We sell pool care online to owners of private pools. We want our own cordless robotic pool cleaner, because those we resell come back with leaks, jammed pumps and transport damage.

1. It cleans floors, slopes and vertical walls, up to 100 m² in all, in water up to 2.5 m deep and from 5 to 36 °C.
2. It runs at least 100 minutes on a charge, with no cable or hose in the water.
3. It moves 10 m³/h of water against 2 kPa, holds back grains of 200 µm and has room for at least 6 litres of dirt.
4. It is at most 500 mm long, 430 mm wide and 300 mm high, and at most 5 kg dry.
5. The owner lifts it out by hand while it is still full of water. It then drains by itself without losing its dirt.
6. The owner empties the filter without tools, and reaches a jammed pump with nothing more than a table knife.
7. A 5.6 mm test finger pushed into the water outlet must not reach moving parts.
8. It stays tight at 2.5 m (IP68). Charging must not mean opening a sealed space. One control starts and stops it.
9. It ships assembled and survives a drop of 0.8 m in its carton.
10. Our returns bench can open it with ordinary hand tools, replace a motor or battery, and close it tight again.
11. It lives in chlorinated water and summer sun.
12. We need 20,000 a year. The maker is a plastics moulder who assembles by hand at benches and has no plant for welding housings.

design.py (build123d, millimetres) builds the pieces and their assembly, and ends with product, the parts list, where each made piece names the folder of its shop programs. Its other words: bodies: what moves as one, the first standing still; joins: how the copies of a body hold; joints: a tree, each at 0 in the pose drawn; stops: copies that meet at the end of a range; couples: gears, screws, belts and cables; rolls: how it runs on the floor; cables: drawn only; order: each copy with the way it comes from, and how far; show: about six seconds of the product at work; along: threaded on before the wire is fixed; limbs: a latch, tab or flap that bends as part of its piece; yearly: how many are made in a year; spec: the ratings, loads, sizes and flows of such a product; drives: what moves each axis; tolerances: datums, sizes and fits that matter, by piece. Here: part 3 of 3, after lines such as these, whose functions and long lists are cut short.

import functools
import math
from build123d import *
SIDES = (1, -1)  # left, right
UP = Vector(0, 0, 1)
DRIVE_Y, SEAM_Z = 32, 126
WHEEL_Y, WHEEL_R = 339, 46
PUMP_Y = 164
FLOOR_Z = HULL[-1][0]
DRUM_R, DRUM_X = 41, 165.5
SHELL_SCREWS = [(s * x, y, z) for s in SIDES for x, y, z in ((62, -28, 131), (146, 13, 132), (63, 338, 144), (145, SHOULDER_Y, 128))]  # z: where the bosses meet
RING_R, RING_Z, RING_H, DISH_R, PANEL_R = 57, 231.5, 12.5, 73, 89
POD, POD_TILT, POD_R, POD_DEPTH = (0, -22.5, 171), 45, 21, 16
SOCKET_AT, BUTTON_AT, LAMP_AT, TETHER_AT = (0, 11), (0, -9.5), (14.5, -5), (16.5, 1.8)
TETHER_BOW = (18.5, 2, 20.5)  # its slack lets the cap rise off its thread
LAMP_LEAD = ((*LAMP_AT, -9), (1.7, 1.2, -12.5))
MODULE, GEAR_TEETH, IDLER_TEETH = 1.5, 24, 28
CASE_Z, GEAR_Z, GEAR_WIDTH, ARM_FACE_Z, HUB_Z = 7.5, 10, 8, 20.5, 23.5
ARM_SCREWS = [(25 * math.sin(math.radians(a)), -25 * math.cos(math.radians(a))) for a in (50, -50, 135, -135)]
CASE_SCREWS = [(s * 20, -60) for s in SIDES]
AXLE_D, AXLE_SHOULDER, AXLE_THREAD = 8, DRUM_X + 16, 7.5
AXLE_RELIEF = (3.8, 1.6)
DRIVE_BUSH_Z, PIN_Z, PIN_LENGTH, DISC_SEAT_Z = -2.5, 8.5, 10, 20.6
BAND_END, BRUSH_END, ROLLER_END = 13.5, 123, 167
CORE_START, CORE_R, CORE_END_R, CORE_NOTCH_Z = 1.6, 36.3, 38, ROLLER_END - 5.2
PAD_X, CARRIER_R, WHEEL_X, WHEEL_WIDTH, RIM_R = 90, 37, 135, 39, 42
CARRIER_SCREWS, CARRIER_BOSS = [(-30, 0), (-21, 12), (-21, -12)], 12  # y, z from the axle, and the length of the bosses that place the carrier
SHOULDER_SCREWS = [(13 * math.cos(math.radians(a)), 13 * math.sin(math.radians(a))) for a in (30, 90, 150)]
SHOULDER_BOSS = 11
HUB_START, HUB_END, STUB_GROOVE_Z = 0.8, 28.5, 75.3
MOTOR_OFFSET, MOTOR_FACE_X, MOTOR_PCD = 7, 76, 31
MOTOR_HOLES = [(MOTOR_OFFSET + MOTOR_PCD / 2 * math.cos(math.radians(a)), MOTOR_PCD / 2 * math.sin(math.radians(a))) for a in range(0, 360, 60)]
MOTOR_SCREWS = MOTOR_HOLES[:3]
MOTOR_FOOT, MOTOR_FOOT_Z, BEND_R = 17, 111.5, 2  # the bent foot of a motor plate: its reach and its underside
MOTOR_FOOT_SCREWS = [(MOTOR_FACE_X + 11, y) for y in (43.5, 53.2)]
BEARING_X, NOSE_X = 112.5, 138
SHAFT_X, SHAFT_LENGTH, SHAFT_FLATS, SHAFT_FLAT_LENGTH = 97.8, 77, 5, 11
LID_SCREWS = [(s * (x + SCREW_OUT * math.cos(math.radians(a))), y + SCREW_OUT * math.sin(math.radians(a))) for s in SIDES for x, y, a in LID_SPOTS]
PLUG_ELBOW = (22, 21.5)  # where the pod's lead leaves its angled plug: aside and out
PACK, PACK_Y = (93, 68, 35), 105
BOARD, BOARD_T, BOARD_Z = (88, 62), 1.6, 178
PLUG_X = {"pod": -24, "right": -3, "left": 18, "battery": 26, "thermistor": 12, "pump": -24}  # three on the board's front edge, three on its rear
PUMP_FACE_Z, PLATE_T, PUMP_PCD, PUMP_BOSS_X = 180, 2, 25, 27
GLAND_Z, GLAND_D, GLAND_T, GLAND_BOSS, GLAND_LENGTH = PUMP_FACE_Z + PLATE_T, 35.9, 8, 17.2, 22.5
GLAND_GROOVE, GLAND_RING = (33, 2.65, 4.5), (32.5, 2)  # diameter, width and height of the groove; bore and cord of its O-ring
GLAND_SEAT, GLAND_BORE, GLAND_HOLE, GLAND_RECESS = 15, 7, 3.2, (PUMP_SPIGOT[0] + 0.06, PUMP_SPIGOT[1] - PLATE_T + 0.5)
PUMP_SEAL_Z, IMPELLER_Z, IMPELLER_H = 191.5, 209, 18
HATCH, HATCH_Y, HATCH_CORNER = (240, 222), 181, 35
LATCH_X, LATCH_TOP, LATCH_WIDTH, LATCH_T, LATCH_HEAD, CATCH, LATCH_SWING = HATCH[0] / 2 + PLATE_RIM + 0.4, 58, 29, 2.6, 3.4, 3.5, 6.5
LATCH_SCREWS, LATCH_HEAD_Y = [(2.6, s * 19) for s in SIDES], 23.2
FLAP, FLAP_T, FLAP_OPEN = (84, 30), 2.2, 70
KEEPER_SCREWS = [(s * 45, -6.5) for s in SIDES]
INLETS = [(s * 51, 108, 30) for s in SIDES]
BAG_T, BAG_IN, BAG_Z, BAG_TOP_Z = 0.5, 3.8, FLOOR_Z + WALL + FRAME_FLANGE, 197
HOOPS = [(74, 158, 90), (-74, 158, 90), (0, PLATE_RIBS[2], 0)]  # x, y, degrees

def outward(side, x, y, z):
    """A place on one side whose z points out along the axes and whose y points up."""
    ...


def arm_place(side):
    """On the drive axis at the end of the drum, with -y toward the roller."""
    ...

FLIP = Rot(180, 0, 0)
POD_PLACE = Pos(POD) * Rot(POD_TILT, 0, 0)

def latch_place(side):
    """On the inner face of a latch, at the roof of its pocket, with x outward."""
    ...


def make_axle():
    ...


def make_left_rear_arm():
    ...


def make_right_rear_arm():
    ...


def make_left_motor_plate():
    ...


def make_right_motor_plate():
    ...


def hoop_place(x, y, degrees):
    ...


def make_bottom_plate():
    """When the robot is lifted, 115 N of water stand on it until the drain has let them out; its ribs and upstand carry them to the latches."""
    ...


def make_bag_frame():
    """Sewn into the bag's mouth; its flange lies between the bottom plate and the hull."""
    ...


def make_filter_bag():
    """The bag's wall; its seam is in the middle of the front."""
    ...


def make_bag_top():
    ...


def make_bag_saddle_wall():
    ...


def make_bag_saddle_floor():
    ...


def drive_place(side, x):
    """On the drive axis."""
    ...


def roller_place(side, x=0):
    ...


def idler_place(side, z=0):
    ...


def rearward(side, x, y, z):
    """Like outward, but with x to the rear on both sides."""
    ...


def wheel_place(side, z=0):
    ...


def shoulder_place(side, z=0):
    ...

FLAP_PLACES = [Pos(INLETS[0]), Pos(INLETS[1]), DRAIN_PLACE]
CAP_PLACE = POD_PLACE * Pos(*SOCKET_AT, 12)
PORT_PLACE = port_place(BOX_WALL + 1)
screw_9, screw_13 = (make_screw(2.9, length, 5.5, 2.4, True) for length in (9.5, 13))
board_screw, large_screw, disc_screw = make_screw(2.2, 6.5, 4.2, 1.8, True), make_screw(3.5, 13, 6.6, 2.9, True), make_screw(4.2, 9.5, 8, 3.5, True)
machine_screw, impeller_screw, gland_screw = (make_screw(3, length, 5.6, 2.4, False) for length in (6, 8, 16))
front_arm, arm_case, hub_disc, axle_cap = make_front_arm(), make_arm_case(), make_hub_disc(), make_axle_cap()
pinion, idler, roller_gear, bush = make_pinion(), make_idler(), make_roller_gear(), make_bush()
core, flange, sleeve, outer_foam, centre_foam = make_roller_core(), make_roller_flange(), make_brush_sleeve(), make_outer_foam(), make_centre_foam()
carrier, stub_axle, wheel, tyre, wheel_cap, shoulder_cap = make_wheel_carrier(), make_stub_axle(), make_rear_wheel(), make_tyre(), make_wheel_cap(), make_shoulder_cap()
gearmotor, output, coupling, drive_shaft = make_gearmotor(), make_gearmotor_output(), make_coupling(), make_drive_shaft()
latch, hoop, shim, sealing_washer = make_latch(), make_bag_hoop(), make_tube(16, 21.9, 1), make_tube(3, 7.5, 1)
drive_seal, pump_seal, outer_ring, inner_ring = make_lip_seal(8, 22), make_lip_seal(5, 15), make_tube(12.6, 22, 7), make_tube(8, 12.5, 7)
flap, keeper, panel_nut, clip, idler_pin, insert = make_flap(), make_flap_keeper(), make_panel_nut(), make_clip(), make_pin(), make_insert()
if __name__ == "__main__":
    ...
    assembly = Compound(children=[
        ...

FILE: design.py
        Pos() * make_left_motor_plate(),  # Left motor plate-1
        Pos() * make_right_motor_plate(),  # Right motor plate-1
        *[outward(s, MOTOR_FACE_X + PLATE_T, DRIVE_Y + y, SEAM_Z + z) * machine_screw for s in SIDES for y, z in MOTOR_SCREWS],  # Gearmotor screw
        *[Pos(s * x, y, MOTOR_FOOT_Z + PLATE_T) * screw_9 for s in SIDES for x, y in MOTOR_FOOT_SCREWS],  # Motor plate screw
        *[drive_place(s, SHAFT_X) * coupling for s in SIDES],  # Coupling
        *[drive_place(s, SHAFT_X) * drive_shaft for s in SIDES],  # Drive shaft
        *[drive_place(s, BEARING_X) * outer_ring for s in SIDES],  # Bearing outer ring
        *[drive_place(s, BEARING_X) * inner_ring for s in SIDES],  # Bearing inner ring
        *[drive_place(s, BEARING_X + 7) * shim for s in SIDES],  # Bearing shim
        *[drive_place(s, BEARING_X + x) * drive_seal for s in SIDES for x in (8, 14)],  # Drive seal
        *[arm_place(s) * front_arm for s in SIDES],  # Front arm
        *[arm_place(s) * arm_case for s in SIDES],  # Arm case
        *[arm_place(s) * Pos(0, 0, DRIVE_BUSH_Z) * bush for s in SIDES],  # Drive bush
        *[arm_place(s) * pinion for s in SIDES],  # Pinion
        *[idler_place(s) * idler for s in SIDES],  # Idler
        *[idler_place(s, PIN_Z) * idler_pin for s in SIDES],  # Idler pin
        *[roller_place(s, DRUM_X) * roller_gear for s in SIDES],  # Roller gear
        *[arm_place(s) * Pos(*p, CASE_Z) * FLIP * screw_9 for s in SIDES for p in CASE_SCREWS],  # Case screw
        *[arm_place(s) * Pos(*p, CASE_Z + 4) * screw_13 for s in SIDES for p in ARM_SCREWS],  # Arm screw
        *[arm_place(s) * hub_disc for s in SIDES],  # Hub disc
        *[arm_place(s) * Pos(0, 0, DISC_SEAT_Z) * disc_screw for s in SIDES],  # Disc screw
        *[roller_place(s, DRUM_X + 18) * axle_cap for s in SIDES],  # Axle cap
        *[roller_place(s, DRUM_X + 18) * FLIP * insert for s in SIDES],  # Cap insert
        roller_place(1) * make_axle(),  # Axle-1
        *[roller_place(s) * core for s in SIDES],  # Roller core
        *[roller_place(s, CORE_START) * FLIP * bush for s in SIDES],  # Roller bush
        *[roller_place(s, ROLLER_END) * flange for s in SIDES],  # Roller flange
        *[roller_place(s) * sleeve for s in SIDES],  # Brush sleeve
        *[roller_place(s, BRUSH_END) * outer_foam for s in SIDES],  # Outer foam
        *[roller_place(s, 0.2) * centre_foam for s in SIDES],  # Centre foam
        *[rearward(s, PAD_X, WHEEL_Y, WHEEL_R) * carrier for s in SIDES],  # Wheel carrier

        *[rearward(s, PAD_X, WHEEL_Y, WHEEL_R) * stub_axle for s in SIDES],  # Stub axle
        *[outward(s, PAD_X + CARRIER_BOSS + 2, WHEEL_Y + y, WHEEL_R + z) * large_screw for s in SIDES for y, z in CARRIER_SCREWS],  # Carrier screw
        *[wheel_place(s) * wheel for s in SIDES],  # Rear wheel
        *[wheel_place(s) * tyre for s in SIDES],  # Tyre
        *[place * bush for s in SIDES for place in (wheel_place(s, HUB_START) * FLIP, wheel_place(s, HUB_END))],  # Wheel bush
        *[outward(s, PAD_X + STUB_GROOVE_Z + 0.05, WHEEL_Y, WHEEL_R) * clip for s in SIDES],  # Wheel clip
        *[wheel_place(s, WHEEL_WIDTH - 1.5) * wheel_cap for s in SIDES],  # Wheel cap
        shoulder_place(1) * make_left_rear_arm(),  # Left rear arm-1
        shoulder_place(-1) * make_right_rear_arm(),  # Right rear arm-1
        *[shoulder_place(s, SHOULDER_BOSS + 2) * Pos(p) * screw_9 for s in SIDES for p in SHOULDER_SCREWS],  # Shoulder screw
        *[shoulder_place(s, 19) * shoulder_cap for s in SIDES],  # Shoulder cap
        *[latch_place(s) * latch for s in SIDES],  # Latch
        *[latch_place(s) * Pos(*p, -LATCH_HEAD) * FLIP * screw_13 for s in SIDES for p in LATCH_SCREWS],  # Latch screw
        Pos() * make_bottom_plate(),  # Bottom plate-1
        *[hoop_place(*at) * hoop for at in HOOPS],  # Bag hoop
        Pos() * make_bag_frame(),  # Bag frame-1
        Pos() * make_filter_bag(),  # Filter bag-1
        Pos() * make_bag_top(),  # Bag top-1
        Pos() * make_bag_saddle_wall(),  # Bag saddle wall-1
        Pos() * make_bag_saddle_floor(),  # Bag saddle floor-1
        *[place * flap for place in FLAP_PLACES],  # Flap
        *[place * keeper for place in FLAP_PLACES],  # Flap keeper
        *[place * Pos(*p, 3.7) * screw_9 for place in FLAP_PLACES for p in KEEPER_SCREWS],  # Keeper screw
    ])


# ---- Product

def copies(name, *numbers):
    return [f"{name}-{n}" for n in numbers]


def every(name, count):
    return copies(name, *range(1, count + 1))


def share(name, n, count):
    """The copies on side n, where each side has so many."""
    return every(name, n * count)[-count:]


def made(name, material, finish, **more):
    return {name: {"folder": name.lower().replace(" ", "_"), "material": material, "finish": finish, **more}}


def screws(kind, *names):
    return {name: {"bought": kind, "material": "stainless steel 316"} for name in names}


def tapped(d, pitch, points, top, depth, male=False):
    return [{"male": male, "d": d, "pitch": pitch, "from": [*p, top], "to": [*p, top - depth]} for p in points]


def spot(place, *point):
    return [round(v, 2) for v in (place * Pos(*point)).position]


def put(names, way=None, travel=0, **more):
    step = {"put": [names] if isinstance(names, str) else names, **more}
    return {**step, "from": [round(v, 4) for v in Vector(way)], "travel": travel} if way else step


BLACK, GLOSS, SLATE, FOAM = "#1e1e20 plastic", "#141416 plastic", "#353c44 plastic", "#66676a plastic"
GEARMOTOR = "brushless gear motor 37 mm, 12 V, 50 W peak, 90:1, with Hall sensors"
PUMP_MOTOR = "brushless motor 36 mm, 12 V, 35 W, 2800 rpm"
NAMED_SIDES = ((1, 1, "left"), (2, -1, "right"))
BAG_PANELS = ("Filter bag", "Bag top", "Bag saddle wall", "Bag saddle floor")
POD_UP = Plane(POD_PLACE).z_dir
DOWN = -UP

PIECES = {
    **made("Hull", "PP", BLACK), **made("Top shell", "ASA", GLOSS), **made("Handle", "ASA", BLACK), **made("Handle cover", "ASA", BLACK),
    **made("Outlet ring", "ASA", "#35b4e6 plastic"), **made("Grille", "ASA", GLOSS), **made("Pump duct", "PP-GF30", BLACK), **made("Impeller", "PP-GF30", BLACK),
    **made("Pod", "PC-ABS", GLOSS),
    **made("Charge cap", "ASA", GLOSS),
    **made("Motor box", "PC-ABS", "#8d9196 plastic"), **made("Box lid", "PC-ABS", "#8d9196 plastic"), **made("Lid gasket", "rubber EPDM", "black rubber"),
    **made("Battery cradle", "PC-ABS", "#8d9196 plastic"), **made("Main board", "FR4", "green"),
    **made("Left float", "foam", "white plastic"), **made("Right float", "foam", "white plastic"),
    **made("Left motor plate", "aluminium 5052-H32", "aluminium"), **made("Right motor plate", "aluminium 5052-H32", "aluminium"),
    **made("Pump plate", "aluminium 5052-H32", "aluminium"), **made("Pump gland", "aluminium 6061-T6", "aluminium"),
    **made("Coupling", "sintered steel", "zinc steel"), **made("Drive shaft", "stainless steel 316", "stainless steel"),
    **made("Front arm", "PP-GF30", SLATE), **made("Arm case", "PP-GF30", SLATE), **made("Hub disc", "ASA", "#38383b plastic"), **made("Axle cap", "ASA", "#38383b plastic"),
    **made("Pinion", "acetal (POM)", "white plastic"), **made("Idler", "acetal (POM)", "white plastic"), **made("Roller gear", "acetal (POM)", "white plastic"),
    **{name: {"folder": "bush", "material": "acetal (POM)", "finish": "white plastic"} for name in ("Drive bush", "Roller bush", "Wheel bush")},
    **made("Axle", "stainless steel 316", "stainless steel", threads=[t for s in SIDES for t in tapped(5, 0.8, [(0, 0)], s * (AXLE_SHOULDER + AXLE_THREAD), s * (AXLE_THREAD - AXLE_RELIEF[1]), True)]),
    **made("Roller core", "PP", BLACK), **made("Roller flange", "PP", SLATE), **made("Brush sleeve", "TPE", "black rubber"),
    **made("Outer foam", "foam", FOAM), **made("Centre foam", "foam", FOAM),
    **made("Wheel carrier", "PP-GF30", BLACK), **made("Stub axle", "stainless steel 316", "stainless steel"), **made("Rear wheel", "PP", "#2c2c2f plastic"),
    **made("Tyre", "TPE", "#262628 plastic"), **made("Wheel cap", "PP", "#38383b plastic"),
    **made("Left rear arm", "PP-GF30", SLATE), **made("Right rear arm", "PP-GF30", SLATE), **made("Shoulder cap", "PP", "#38383b plastic"),
    **made("Bottom plate", "PP", BLACK), **made("Latch", "acetal (POM)", BLACK), **made("Bag frame", "PP", BLACK), **made("Bag hoop", "stainless steel 316", "stainless steel"),
    **{name: made(name, "fabric", "white")[name] for name in BAG_PANELS},
    **made("Flap", "acetal (POM)", BLACK), **made("Flap keeper", "PP", BLACK),
    **screws("TAPPING 2.2x6.5", "Board screw"),
    **screws("TAPPING 2.9x9.5", "Grip screw", "Pod screw", "Cradle screw", "Pump plate screw", "Motor plate screw", "Case screw", "Shoulder screw", "Keeper screw"),
    **screws("TAPPING 2.9x13", "Lid screw", "Arm screw", "Outlet screw", "Latch screw"),
    **screws("TAPPING 3.5x13", "Shell screw", "Handle screw", "Box screw", "Carrier screw"),
    # The M3 screws, and the axle's two threads, carry a nylon locking patch, which is left out
    **screws("ISO7045 M3x6", "Gearmotor screw"), **screws("ISO7045 M3x8", "Impeller screw"), **screws("ISO7045 M3x16", "Pump motor screw"),
    **screws("ISO2338 5x10", "Idler pin"), **screws("DIN6799 7", "Wheel clip"),
    "Disc screw": {"bought": "TAPPING 4.2x9.5", "material": "stainless steel 316", "finish": "blackened steel"},
    "Cap insert": {"bought": "INSERT M5x6", "material": "stainless steel 316"},
    "Bearing outer ring": {"bought": "BEARING 608"}, "Bearing inner ring": {"bought": "BEARING 608"},
    "Bearing shim": {"bought": "shim ring DIN 988 16x22x1", "material": "stainless steel 304", "finish": "stainless steel", "grams": 1.4},
    "Gland ring": {"bought": "ORING {}x{}".format(*GLAND_RING), "material": "rubber EPDM"},
    "Sealing washer": {"bought": "bonded seal M3 3x7.5x1, 316 ring with EPDM lip", "material": "stainless steel 316", "finish": "stainless steel", "grams": 0.2},
    "Drive seal": {"bought": "rotary lip seal 8x22x6", "material": "rubber FKM", "finish": "black rubber", "grams": 3},
    "Pump seal": {"bought": "rotary lip seal 5x15x6", "material": "rubber FKM", "finish": "black rubber", "grams": 1.5},
    "Box socket": {"bought": "M8 panel socket with leads, 4 poles, 4 A, IP68", "finish": BLACK, "grams": 5, "threads": tapped(12, 1, [(0, 0)], 3.5, 8, True) + tapped(8, 1, [(0, 0)], 12, 8, True)},
    "Pod plug": {"bought": "M8 angled plug moulded on its lead, 4 poles, 4 A, IP68", "finish": BLACK, "grams": 5, "threads": tapped(8, 1, [(0, 0)], 12.5, 7.5)},
    "Cap seal": {"bought": "flat seal 14x18x1.2", "material": "rubber EPDM", "finish": "black rubber", "grams": 0.1},
    "Socket seal": {"bought": "flat seal 12x15x1.2", "material": "rubber EPDM", "finish": "black rubber", "grams": 0.1},
    "Socket nut": {"bought": "lock nut M12x1", "material": "PA6", "finish": BLACK, "grams": 1, "threads": tapped(12, 1, [(0, 0)], 4, 4)},
    "Gearmotor": {"bought": GEARMOTOR, "finish": "steel", "grams": 190, "threads": tapped(3, 0.5, MOTOR_HOLES, 0, 6)},
    "Gearmotor output": {"bought": GEARMOTOR, "finish": "steel", "grams": 8},
    "Pump motor": {"bought": PUMP_MOTOR, "finish": "steel", "grams": 148, "threads": tapped(3, 0.5, [(s * PUMP_PCD / 2, 0) for s in SIDES], 0, 6)},
    "Pump rotor": {"bought": PUMP_MOTOR, "finish": "stainless steel", "material": "stainless steel 316", "grams": 11,
                   "threads": tapped(3, 0.5, [(0, 0)], IMPELLER_Z + IMPELLER_H - 2 - PUMP_FACE_Z, 8)},
    "Battery": {"bought": "lithium-ion battery pack 3S3P 11.1 V 8.7 Ah with protection board and thermistor", "finish": "#2d62c4 plastic", "grams": 430},
    "Charge socket": {"bought": "sealed DC panel socket 5.5x2.1, 5 A, IP68", "finish": GLOSS, "grams": 6, "threads": tapped(12, 0.75, [(0, 0)], 0, 10, True) + tapped(14, 1, [(0, 0)], 16, 4, True)},
    "Button": {"bought": "sealed push button 12 mm with silicone boot, IP68", "finish": "#4fc7a0 plastic", "grams": 4, "threads": tapped(12, 0.75, [(0, 0)], 0, 10, True)},
    "Panel nut": {"bought": "panel nut M12x0.75", "material": "brass C360", "finish": "chrome", "grams": 1, "threads": tapped(12, 0.75, [(0, 0)], 2, 2)},
    "Lamp": {"bought": "sealed panel LED 6 mm, blue, 3 V 10 mA, IP68", "finish": "#2a8cff plastic", "grams": 1},
    "Potting": {"bought": "polyurethane potting resin", "material": "resin", "finish": BLACK, "grams": 15},
    "Tether stud": {"bought": "knurled round-head stud 3x2.8", "material": "stainless steel 316", "finish": "chrome", "grams": 0.5},
}

BODIES, JOINTS, COUPLES, DRIVES, JOINS = {"body": ["Hull-1"]}, [], [], [], []
for n, side, name in NAMED_SIDES:
    of = lambda *pieces: [f"{piece}-{n}" for piece in pieces]
    BODIES |= {f"{name} roller": of("Roller core", "Roller bush", "Roller flange", "Roller gear", "Brush sleeve", "Outer foam", "Centre foam"),
               f"{name} idler": of("Idler"),
               f"{name} drive": of("Gearmotor output", "Coupling", "Drive shaft", "Bearing inner ring", "Pinion"),
               f"{name} wheel": of("Rear wheel", "Tyre", "Wheel cap") + copies("Wheel bush", 2 * n - 1, 2 * n)}
    for part, place in (("roller", roller_place(side, BRUSH_END)), ("idler", idler_place(side, GEAR_Z)), ("drive", arm_place(side)), ("wheel", wheel_place(side, HUB_END / 2))):
        JOINTS.append({"name": f"{name} {part}", "type": "hinge", "on": "body", "moves": f"{name} {part}", "at": spot(place, 0, 0, 0), "axis": [1, 0, 0]})
    COUPLES += [{"follows": f"{name} idler", "drive": f"{name} roller", "ratio": -GEAR_TEETH / IDLER_TEETH, "between": of("Idler", "Roller gear")},
                {"follows": f"{name} drive", "drive": f"{name} idler", "ratio": -IDLER_TEETH / GEAR_TEETH, "between": of("Pinion", "Idler")}]
    DRIVES.append({"joint": f"{name} roller", "by": of("Gearmotor", "Gearmotor output"), "rated": 0.8, "peak": 2, "speed": 240})
    JOINS += [of(a, b) + [how] for a, b, how in (
        ("Drive bush", "Arm case", "press"), ("Idler pin", "Front arm", "press"), ("Roller bush", "Roller core", "press"), ("Idler pin", "Arm case", "press"),
        ("Brush sleeve", "Roller core", "press"), ("Outer foam", "Roller core", "press"), ("Centre foam", "Roller core", "press"), ("Wheel carrier", "Stub axle", "overmould"),
        ("Tyre", "Rear wheel", "overmould"), ("Wheel cap", "Rear wheel", "snap"), ("Wheel clip", "Stub axle", "snap"), ("Cap insert", "Axle cap", "press"), ("Bearing inner ring", "Drive shaft", "press"))]
    JOINS += [[f"Shoulder cap-{n}", f"{name.title()} rear arm-1", "snap"], [f"Bearing outer ring-{n}", "Motor box-1", "press"], [f"Pump seal-{n}", "Pump gland-1", "press"], [f"{name.title()} float-1", "Box lid-1", "press"]]
    JOINS += [pair for k in (2 * n - 1, 2 * n) for pair in ([f"Wheel bush-{k}", f"Rear wheel-{n}", "press"], [f"Drive seal-{k}", "Motor box-1", "press"])]
JOINS += [["Lamp-1", "Potting-1", "glue"], ["Potting-1", "Pod-1", "glue"], ["Charge cap-1", "Tether stud-1", "overmould"], ["Grille-1", "Outlet ring-1", "snap"], ["Bag frame-1", "Bottom plate-1", "rests"]]
JOINS += [[hoop, "Bottom plate-1", "press"] for hoop in every("Bag hoop", len(HOOPS))]
JOINS += [[f"{a}-1", f"{b}-1", "sew"] for a, b in (("Filter bag", "Bag frame"), ("Bag top", "Filter bag"), ("Bag saddle wall", "Bag top"), ("Bag saddle floor", "Bag saddle wall"))]
BODIES["impeller"] = ["Pump rotor-1", "Impeller-1", "Impeller screw-1"]
JOINTS.append({"name": "impeller", "type": "hinge", "on": "body", "moves": "impeller", "at": [0, PUMP_Y, IMPELLER_Z], "axis": [0, 0, 1]})
DRIVES.append({"joint": "impeller", "by": ["Pump motor-1", "Pump rotor-1"], "rated": 0.1, "peak": 0.2, "speed": 16800})
BODIES["hatch"] = ["Bottom plate-1", "Bag frame-1", *(f"{panel}-1" for panel in BAG_PANELS), *every("Bag hoop", len(HOOPS)), *every("Flap keeper", 2), *every("Keeper screw", 4)]
LATCHES = [{"name": f"{name} latch", "of": f"Latch-{n}", "at": spot(latch_place(side), LATCH_T / 2 + 0.6, 0, -10), "axis": [0, -side, 0], "range": [0, LATCH_SWING],
            "box": [[-5, -LATCH_WIDTH / 2 - 1, -LATCH_TOP], [5, LATCH_WIDTH / 2 + 1, -10]]} for n, side, name in NAMED_SIDES]
JOINTS.append({"name": "hatch", "type": "slide", "on": "body", "moves": "hatch", "at": [0, HATCH_Y, FLOOR_Z], "axis": [0, 0, -1], "range": [0, BAG_TOP_Z], "comes_out": True, "lifted": True,
               "after": {latch["name"]: LATCH_SWING for latch in LATCHES}, "holds_by": ["left latch", "Bottom plate-1"]})
BODIES["charge cap"] = ["Charge cap-1", "Tether stud-1"]
JOINTS.append({"name": "charge cap", "type": "screw", "on": "body", "moves": "charge cap", "at": spot(CAP_PLACE, 0, 0, 0), "axis": [round(v, 4) for v in POD_UP], "pitch": 1, "range": [0, 1440],
               "comes_out": True, "holds_by": ["Charge cap-1", "Cap seal-1"]})
FLAPS, STOPS = ("left inlet flap", "right inlet flap", "drain flap"), []
for n, (name, place, on) in enumerate(zip(FLAPS, FLAP_PLACES, ("hatch", "hatch", "body")), 1):
    BODIES[name] = [f"Flap-{n}"]
    JOINTS.append({"name": name, "type": "hinge", "on": on, "moves": name, "at": spot(place, 0, 0, 0), "axis": [1, 0, 0], "range": [0, FLAP_OPEN], "holds_by": "load"})
    STOPS.append({"joint": name, "at": FLAP_OPEN, "between": [f"Flap-{n}", f"Flap keeper-{n}"]})


def group(name, *steps):
    return {"group": name, "steps": list(steps)}


def side_groups(n, side, name):
    """The motor, shaft, arm, roller half, carrier and wheel of one side, each built on the bench."""
    out = Vector(side, 0, 0)
    return [
        group(f"{name} motor", put([f"Gearmotor-{n}", f"Gearmotor output-{n}"]), put(f"{name.title()} motor plate-1", out, 30), put(share("Gearmotor screw", n, len(MOTOR_SCREWS)), out, 25), put(f"Coupling-{n}", out, 20)),
        group(f"{name} shaft", put(f"Drive shaft-{n}"), put([f"Bearing outer ring-{n}", f"Bearing inner ring-{n}"], -out, 30)),
        group(f"{name} case", put(f"Arm case-{n}"), put(f"Drive bush-{n}", out, 25)),
        group(f"{name} arm", put(f"Front arm-{n}"), put(f"Idler pin-{n}", -out, 25), *(put(f"{gear}-{n}", -out, 30) for gear in ("Idler", "Pinion", "Roller gear")),
              put(f"@{name} case", -out, 30), put(share("Case screw", n, 2), -out, 50)),
        group(f"{name} brush", put(f"Roller core-{n}"), put(f"Roller flange-{n}", out, 20), put(f"Roller bush-{n}", -out, 20), put(f"Outer foam-{n}", -out, 180),
              put(f"Brush sleeve-{n}", -out, 130), put(f"Centre foam-{n}", -out, 20)),
        group(f"{name} cap", put(f"Axle cap-{n}"), put(f"Cap insert-{n}", -out, 10)),
        group(f"{name} carrier", put(f"Stub axle-{n}"), put(f"Wheel carrier-{n}", out, 80)),
        group(f"{name} rear wheel", put(f"Rear wheel-{n}"), put(f"Tyre-{n}", out, 45), put(f"Wheel bush-{2 * n - 1}", -out, 20), put(f"Wheel bush-{2 * n}", out, 25))]


def both_sides(steps):
    return [step for n, side, name in NAMED_SIDES for step in steps(n, Vector(side, 0, 0), name)]


def drive_steps(n, out, name):
    """The motor plate is screwed down once the shaft has lined it up; the seals go on last."""
    return [put(f"@{name} motor", UP, 50), put(f"@{name} shaft", out, 45), put(share("Motor plate screw", n, 2), UP, 50),
            put(f"Bearing shim-{n}", out, 60), put(f"Drive seal-{2 * n - 1}", out, 60), put(f"Drive seal-{2 * n}", out, 55)]


def arm_steps(n, out, name):
    return [put(f"@{name} arm", out, 65), put(share("Arm screw", n, 4), out, 30), put(f"Hub disc-{n}", out, 15), put(f"Disc screw-{n}", out, 15)]


def wheel_steps(n, out, name):
    clip_way = Vector(0, -out.X, 0) * 7.5
    return [put(f"@{name} cap", out, 15), put(f"@{name} rear wheel", out, 45), put(f"Wheel clip-{n}", path=[list(clip_way), list(out * 20)]), put(f"Wheel cap-{n}", out, 15),
            put(f"{name.title()} rear arm-1", out, 45), put(share("Shoulder screw", n, 3), out, 25), put(f"Shoulder cap-{n}", out, 15)]


LEFT, RIGHT, REAR = Vector(1, 0, 0), Vector(-1, 0, 0), Vector(0, 1, 0)
PORT_OUT = Plane(PORT_PLACE).z_dir
# Carrier, tyre and charge cap are moulded on, not put on; the pod's plug hangs on its lead, and is screwed on as the box goes into the top shell
ORDER = [
    *(step for row in NAMED_SIDES for step in side_groups(*row)),
    group("gland", put("Pump gland-1"), put("Pump seal-1", UP, 20), put("Pump seal-2", UP, 15), put("Gland ring-1", UP, 25)),
    group("pump", put(["Pump motor-1", "Pump rotor-1"]), put("Pump plate-1", UP, 55), put("@gland", UP, 50), put(every("Sealing washer", 2), UP, 40), put(every("Pump motor screw", 2), UP, 55)),
    group("socket", put("Box socket-1"), put("Socket seal-1", PORT_OUT, 20)),
    group("lid", put("Box lid-1"), put("@socket", path=[list(-PORT_OUT * 20), list(DOWN * 50)]), put("Socket nut-1", PORT_OUT, 15),
          put("@pump", DOWN, 85), put(every("Pump plate screw", 2), DOWN, 50), put("Impeller-1", UP, 25), put("Impeller screw-1", UP, 15)),
    group("box", put("Motor box-1"), *both_sides(drive_steps),
          put("Battery-1", UP, 20), put("Battery cradle-1", UP, 40), put(every("Cradle screw", 4), UP, 45), put("Main board-1", UP, 15), put(every("Board screw", 4), UP, 15),
          put("Lid gasket-1", UP, 50), put("@lid", UP, 55), put(every("Lid screw", len(LID_SCREWS)), UP, 50), put(["Left float-1", "Right float-1"], UP, 20), put("Pod plug-1", PORT_OUT, 10)),
    group("pod", put("Pod-1"), put(["Charge socket-1", "Button-1", "Lamp-1"], POD_UP, 15), put(every("Panel nut", 2), -POD_UP, 20), put("Potting-1", in_place="poured")),
    group("charge cap", put("Tether stud-1"), put("Charge cap-1", -POD_UP, 10)),
    group("handle", put("Handle-1"), put("Handle cover-1", UP, 20), put(every("Grip screw", 4), DOWN, 20)),
    group("top", put("Top shell-1"), put("@handle", UP, 30), put(every("Handle screw", 4), DOWN, 40), put("Outlet ring-1", UP, 20), put("Pump duct-1", DOWN, 110),
          put(every("Outlet screw", 4), DOWN, 110), put("Grille-1", UP, 20), put("@pod", POD_UP, 30), put(every("Pod screw", 2), -POD_UP, 25), put("Cap seal-1", POD_UP, 15), put("@charge cap", POD_UP, 15),
          put("@box", DOWN, 110), put(every("Box screw", 4), DOWN, 40)),
    group("roller", put("Axle-1"), put("@left brush", LEFT, 200), put("@right brush", RIGHT, 200)),
    group("bag", put("Bag saddle floor-1"), put("Bag saddle wall-1", UP, 20), put("Filter bag-1", DOWN, 190), put("Bag top-1", UP, 30), put("Bag frame-1", DOWN, 30)),
    group("bottom", put("Bottom plate-1"), put(every("Flap", 2), UP, 15), put(every("Flap keeper", 2), UP, 15), put(every("Keeper screw", 4), UP, 15),
          put("Bag hoop-3", UP, 25), put(every("Bag hoop", 2), UP, 185), put("@bag", UP, 190)),
    put("Hull-1"),
    *both_sides(lambda n, out, name: [put(f"@{name} carrier", out, 60), put(share("Carrier screw", n, 3), out, 45)]),
    put(every("Latch", 2), DOWN, 55), put(every("Latch screw", 4), DOWN, 65),
    put("Flap-3", REAR, 30), put("Flap keeper-3", REAR, 30), put(copies("Keeper screw", 5, 6), REAR, 30),
    put("@top", UP, 60), put(every("Shell screw", len(SHELL_SCREWS)), DOWN, 20),
    *arm_steps(1, LEFT, "left"), put("@roller", RIGHT, 360), *arm_steps(2, RIGHT, "right"),
    *both_sides(wheel_steps),
    put("@bottom", DOWN, BAG_TOP_Z),
]


def cable(d, finish, *points):
    return {"d": d, "finish": finish, "through": [["body", list(at), list(way)] for at, way in points]}


def pod_point(at, way):
    return spot(POD_PLACE, *at), spot(Rot(POD_TILT, 0, 0), *way)


LAMP_WAY = (Vector(LAMP_LEAD[1]) - Vector(LAMP_LEAD[0])).normalized()
PLUG_Z, FRONT_PLUG_Y, REAR_PLUG_Y = BOARD_Z + BOARD_T + 2.6, PACK_Y - BOARD[1] / 2, PACK_Y + BOARD[1] / 2

product = {
    "name": "Cordless robotic pool cleaner",
    "yearly": 20000,
    "pieces": PIECES,
    "bodies": BODIES,
    "joins": JOINS,
    "joints": JOINTS,
    "limbs": LATCHES,
    "stops": STOPS,
    "couples": COUPLES,
    "drives": DRIVES,
    "rolls": {"along": [0, -1, 0], "wheels": [[f"{name} {part}", f"{piece}-{n}"] for n, _, name in NAMED_SIDES for part, piece in (("roller", "Outer foam"), ("wheel", "Tyre"))]},
    # Rails: pack, 11.1 V (9 to 12.6), through plug J1 and a 10 A fuse; VBAT, 4.8 A rated and 9.6 A for a start, from the main switch Q8; +3V3, 0.1 A, from the board's regulator;
    #   charge, 12.6 V and 2.5 A, from the pod's socket through plug J5 and the charge switch Q10 and Q11, which fills the pack to 4.2 V a cell and keeps the socket dead.
    # Pump motor: 3.6 A rated, 6.4 A peak, sensorless bridge Q1 to Q6 with gate drivers U4 to U6, plug J2, pump lead. Run dry, it draws little, and the controller stops all within a second.
    # Left and right gearmotor: 0.6 A rated, held to 1.6 A by the controller; drivers U8 and U9; Hall sensors on +3V3 to the controller; plugs J3 and J4, one lead each.
    # Button and lamp: pod lead, M8 plug in the lid, plug J5. The button closes the main switch and the controller holds it; a stop opens it, and then only leakage leaves the pack.
    # The pack's thermistor: its own lead, plug J6. Gyroscope: on the board. Mean draw: 3.6 A for the pump, 0.25 for each drive, 0.05 for the board, 46 W in all; the pack gives that for 2.1 h.
    "cables": [
        *(cable(d, colour, ((start, PACK_Y + PACK[1] / 2, 150), (0, 1, 0)), (((2 * start + x) / 3, 146.8, 160), (0.2, 0, 1)), ((x, 146.5, 174), (0, 0, 1)), ((x, REAR_PLUG_Y + 2, PLUG_Z), (0, -1, 0)),
                ((x, REAR_PLUG_Y - 5, PLUG_Z), (0, -1, 0)))
          for d, colour, start, x in ((2.4, "red rubber", 15, PLUG_X["battery"] - 2.5), (2.4, "black rubber", 19, PLUG_X["battery"] + 2.5))),
        cable(1.6, "white rubber", ((11, PACK_Y + PACK[1] / 2, 152), (0, 1, 0)), ((11, 144.5, 159), (0, 0, 1)), ((PLUG_X["thermistor"], 143.5, 175), (0, 0, 1)),
              ((PLUG_X["thermistor"], REAR_PLUG_Y, PLUG_Z), (0, -1, 0))),
        # The two leads from the lid have service loops of about 200, so that the lid stands beside the box while they are plugged in
        cable(3, "black rubber", ((-18, PUMP_Y, 144), (-1, 0, 0)), ((-31, 174, 144), (0.3, 1, 0)), ((0, 191, 145), (1, 0, 0)), ((29, 176, 148), (0.5, -0.85, 0.1)), ((37, 162, 158), (0, 0, 1)),
              ((29, 176, 168), (-0.5, 0.85, 0.1)), ((0, 191, 169), (-1, 0, 0)), ((-32, 173, 171), (-0.5, -0.85, 0.1)), ((-34, 152, 177), (0.55, -0.75, 0.35)),
              ((PLUG_X["pump"], REAR_PLUG_Y, PLUG_Z), (0, -1, 0)), ((PLUG_X["pump"], REAR_PLUG_Y - 5, PLUG_Z), (0, -1, 0))),
        cable(3, "black rubber", (spot(PORT_PLACE, 0, 0, -10), (0, 1, 0)), ((29, 80, 186), (-0.3, 0.9, 0.25)), ((25, 102, 187.3), (-0.2, 1, 0)), ((0, 117, 187.3), (-1, 0, 0)),
              ((-43, 94, 187.3), (-0.1, -1, 0)), ((-43.5, 72, 185), (0, -1, -0.15)), ((-34, 61.5, 183), (1, 0, -0.1)), ((PLUG_X["pod"], FRONT_PLUG_Y - 2, PLUG_Z), (0, 1, 0)),
              ((PLUG_X["pod"], FRONT_PLUG_Y + 2, PLUG_Z), (0, 1, 0))),
        *(cable(3, "black rubber", ((side * 7, 52.5, 136.6), (0, 0.79, 0.62)), ((side * 7, 63, 156), (0, 0, 1)), ((PLUG_X[name], 63, 171), (0, 0, 1)), ((PLUG_X[name], FRONT_PLUG_Y, PLUG_Z), (0, 1, 0)))
          for _, side, name in NAMED_SIDES),
        cable(3.5, "black rubber", pod_point((0, 2, -10), (0, 0, -1)), pod_point((0, 2, -18), (0, 0, -1)), ((6, 9, 156), (0.55, 0.83, 0)), ((19, 31, 156), (0, 1, 0)), ((3, 47, 156), (-1, 0, 0)),
              ((-12, 45, 157), (-0.95, -0.2, 0.2)), ((-23, 38, 169), (0, -0.4, 0.9)), ((-8, 32.5, 181), (1, 0, 0)), (spot(PORT_PLACE, -PLUG_ELBOW[0], 0, PLUG_ELBOW[1]), (1, 0, 0))),  # with a service loop
        *(cable(1, colour, *(pod_point(Vector(at) + LAMP_WAY.cross(UP) * aside, LAMP_WAY) for at in LAMP_LEAD)) for colour, aside in (("red rubber", 0.6), ("black rubber", -0.6))),
        # The cap's tether is potted in the pod; its other end swivels on the stud and goes with the cap
        cable(1.2, "chrome", pod_point((3.3, 10.4, 27.7), (1, -0.4, 0.2)), pod_point(TETHER_BOW, (0.15, -0.25, -1)), pod_point((*TETHER_AT, 1), (0, 0, -1)), pod_point((*TETHER_AT, -10), (0, 0, -1))),
    ],
    "order": ORDER,
    "show": [
        {"light": True, "seconds": 0.5},
        {"move": {"impeller": 1080, "left inlet flap": FLAP_OPEN, "right inlet flap": FLAP_OPEN}, "seconds": 1},
        {"move": {"roll": 450, "impeller": 4320}, "seconds": 2.2, "steady": True},
        {"move": {"roll": 0, "impeller": 7560}, "seconds": 2.2, "steady": True},
        {"move": {"left inlet flap": 0, "right inlet flap": 0, "drain flap": FLAP_OPEN}, "seconds": 0.8},
    ],
    "tolerances": {"Drive shaft": {"features": [{"at": [0, AXLE_D / 2, SHAFT_LENGTH / 2], "size": "js6", "ra": 0.4}]},
                   "Motor box": {"features": [{"at": [s * (BEARING_X + 3.5), DRIVE_Y, SEAM_Z], "d": 22, "size": "H7"} for s in SIDES]},
                   "Pump gland": {"features": [{"at": [0, 0, GLAND_LENGTH - 6], "d": GLAND_SEAT, "size": "H8"}]}},
    "spec": {"grams": 4400, "volts": 11.1, "watts": 46, "run_hours": 1.67, "ip": 68, "depth_m": 2.5, "celsius": [5, 36], "use": "outdoor, wet", "rpm": 2800,
             "flows": [{"of": "water", "bar": 0.05, "in": [INLETS[0][0], INLETS[0][1] + 15, FLOOR_Z + 2], "out": [0, PUMP_Y + 29, RING_Z + 5], "open": {"left inlet flap": FLAP_OPEN}}],
             "loads": [{"on": "Handle-1", "newtons": 200, "way": [0, 0, 1]}, {"on": "Bottom plate-1", "newtons": 115, "way": [0, 0, -1]}]},
}
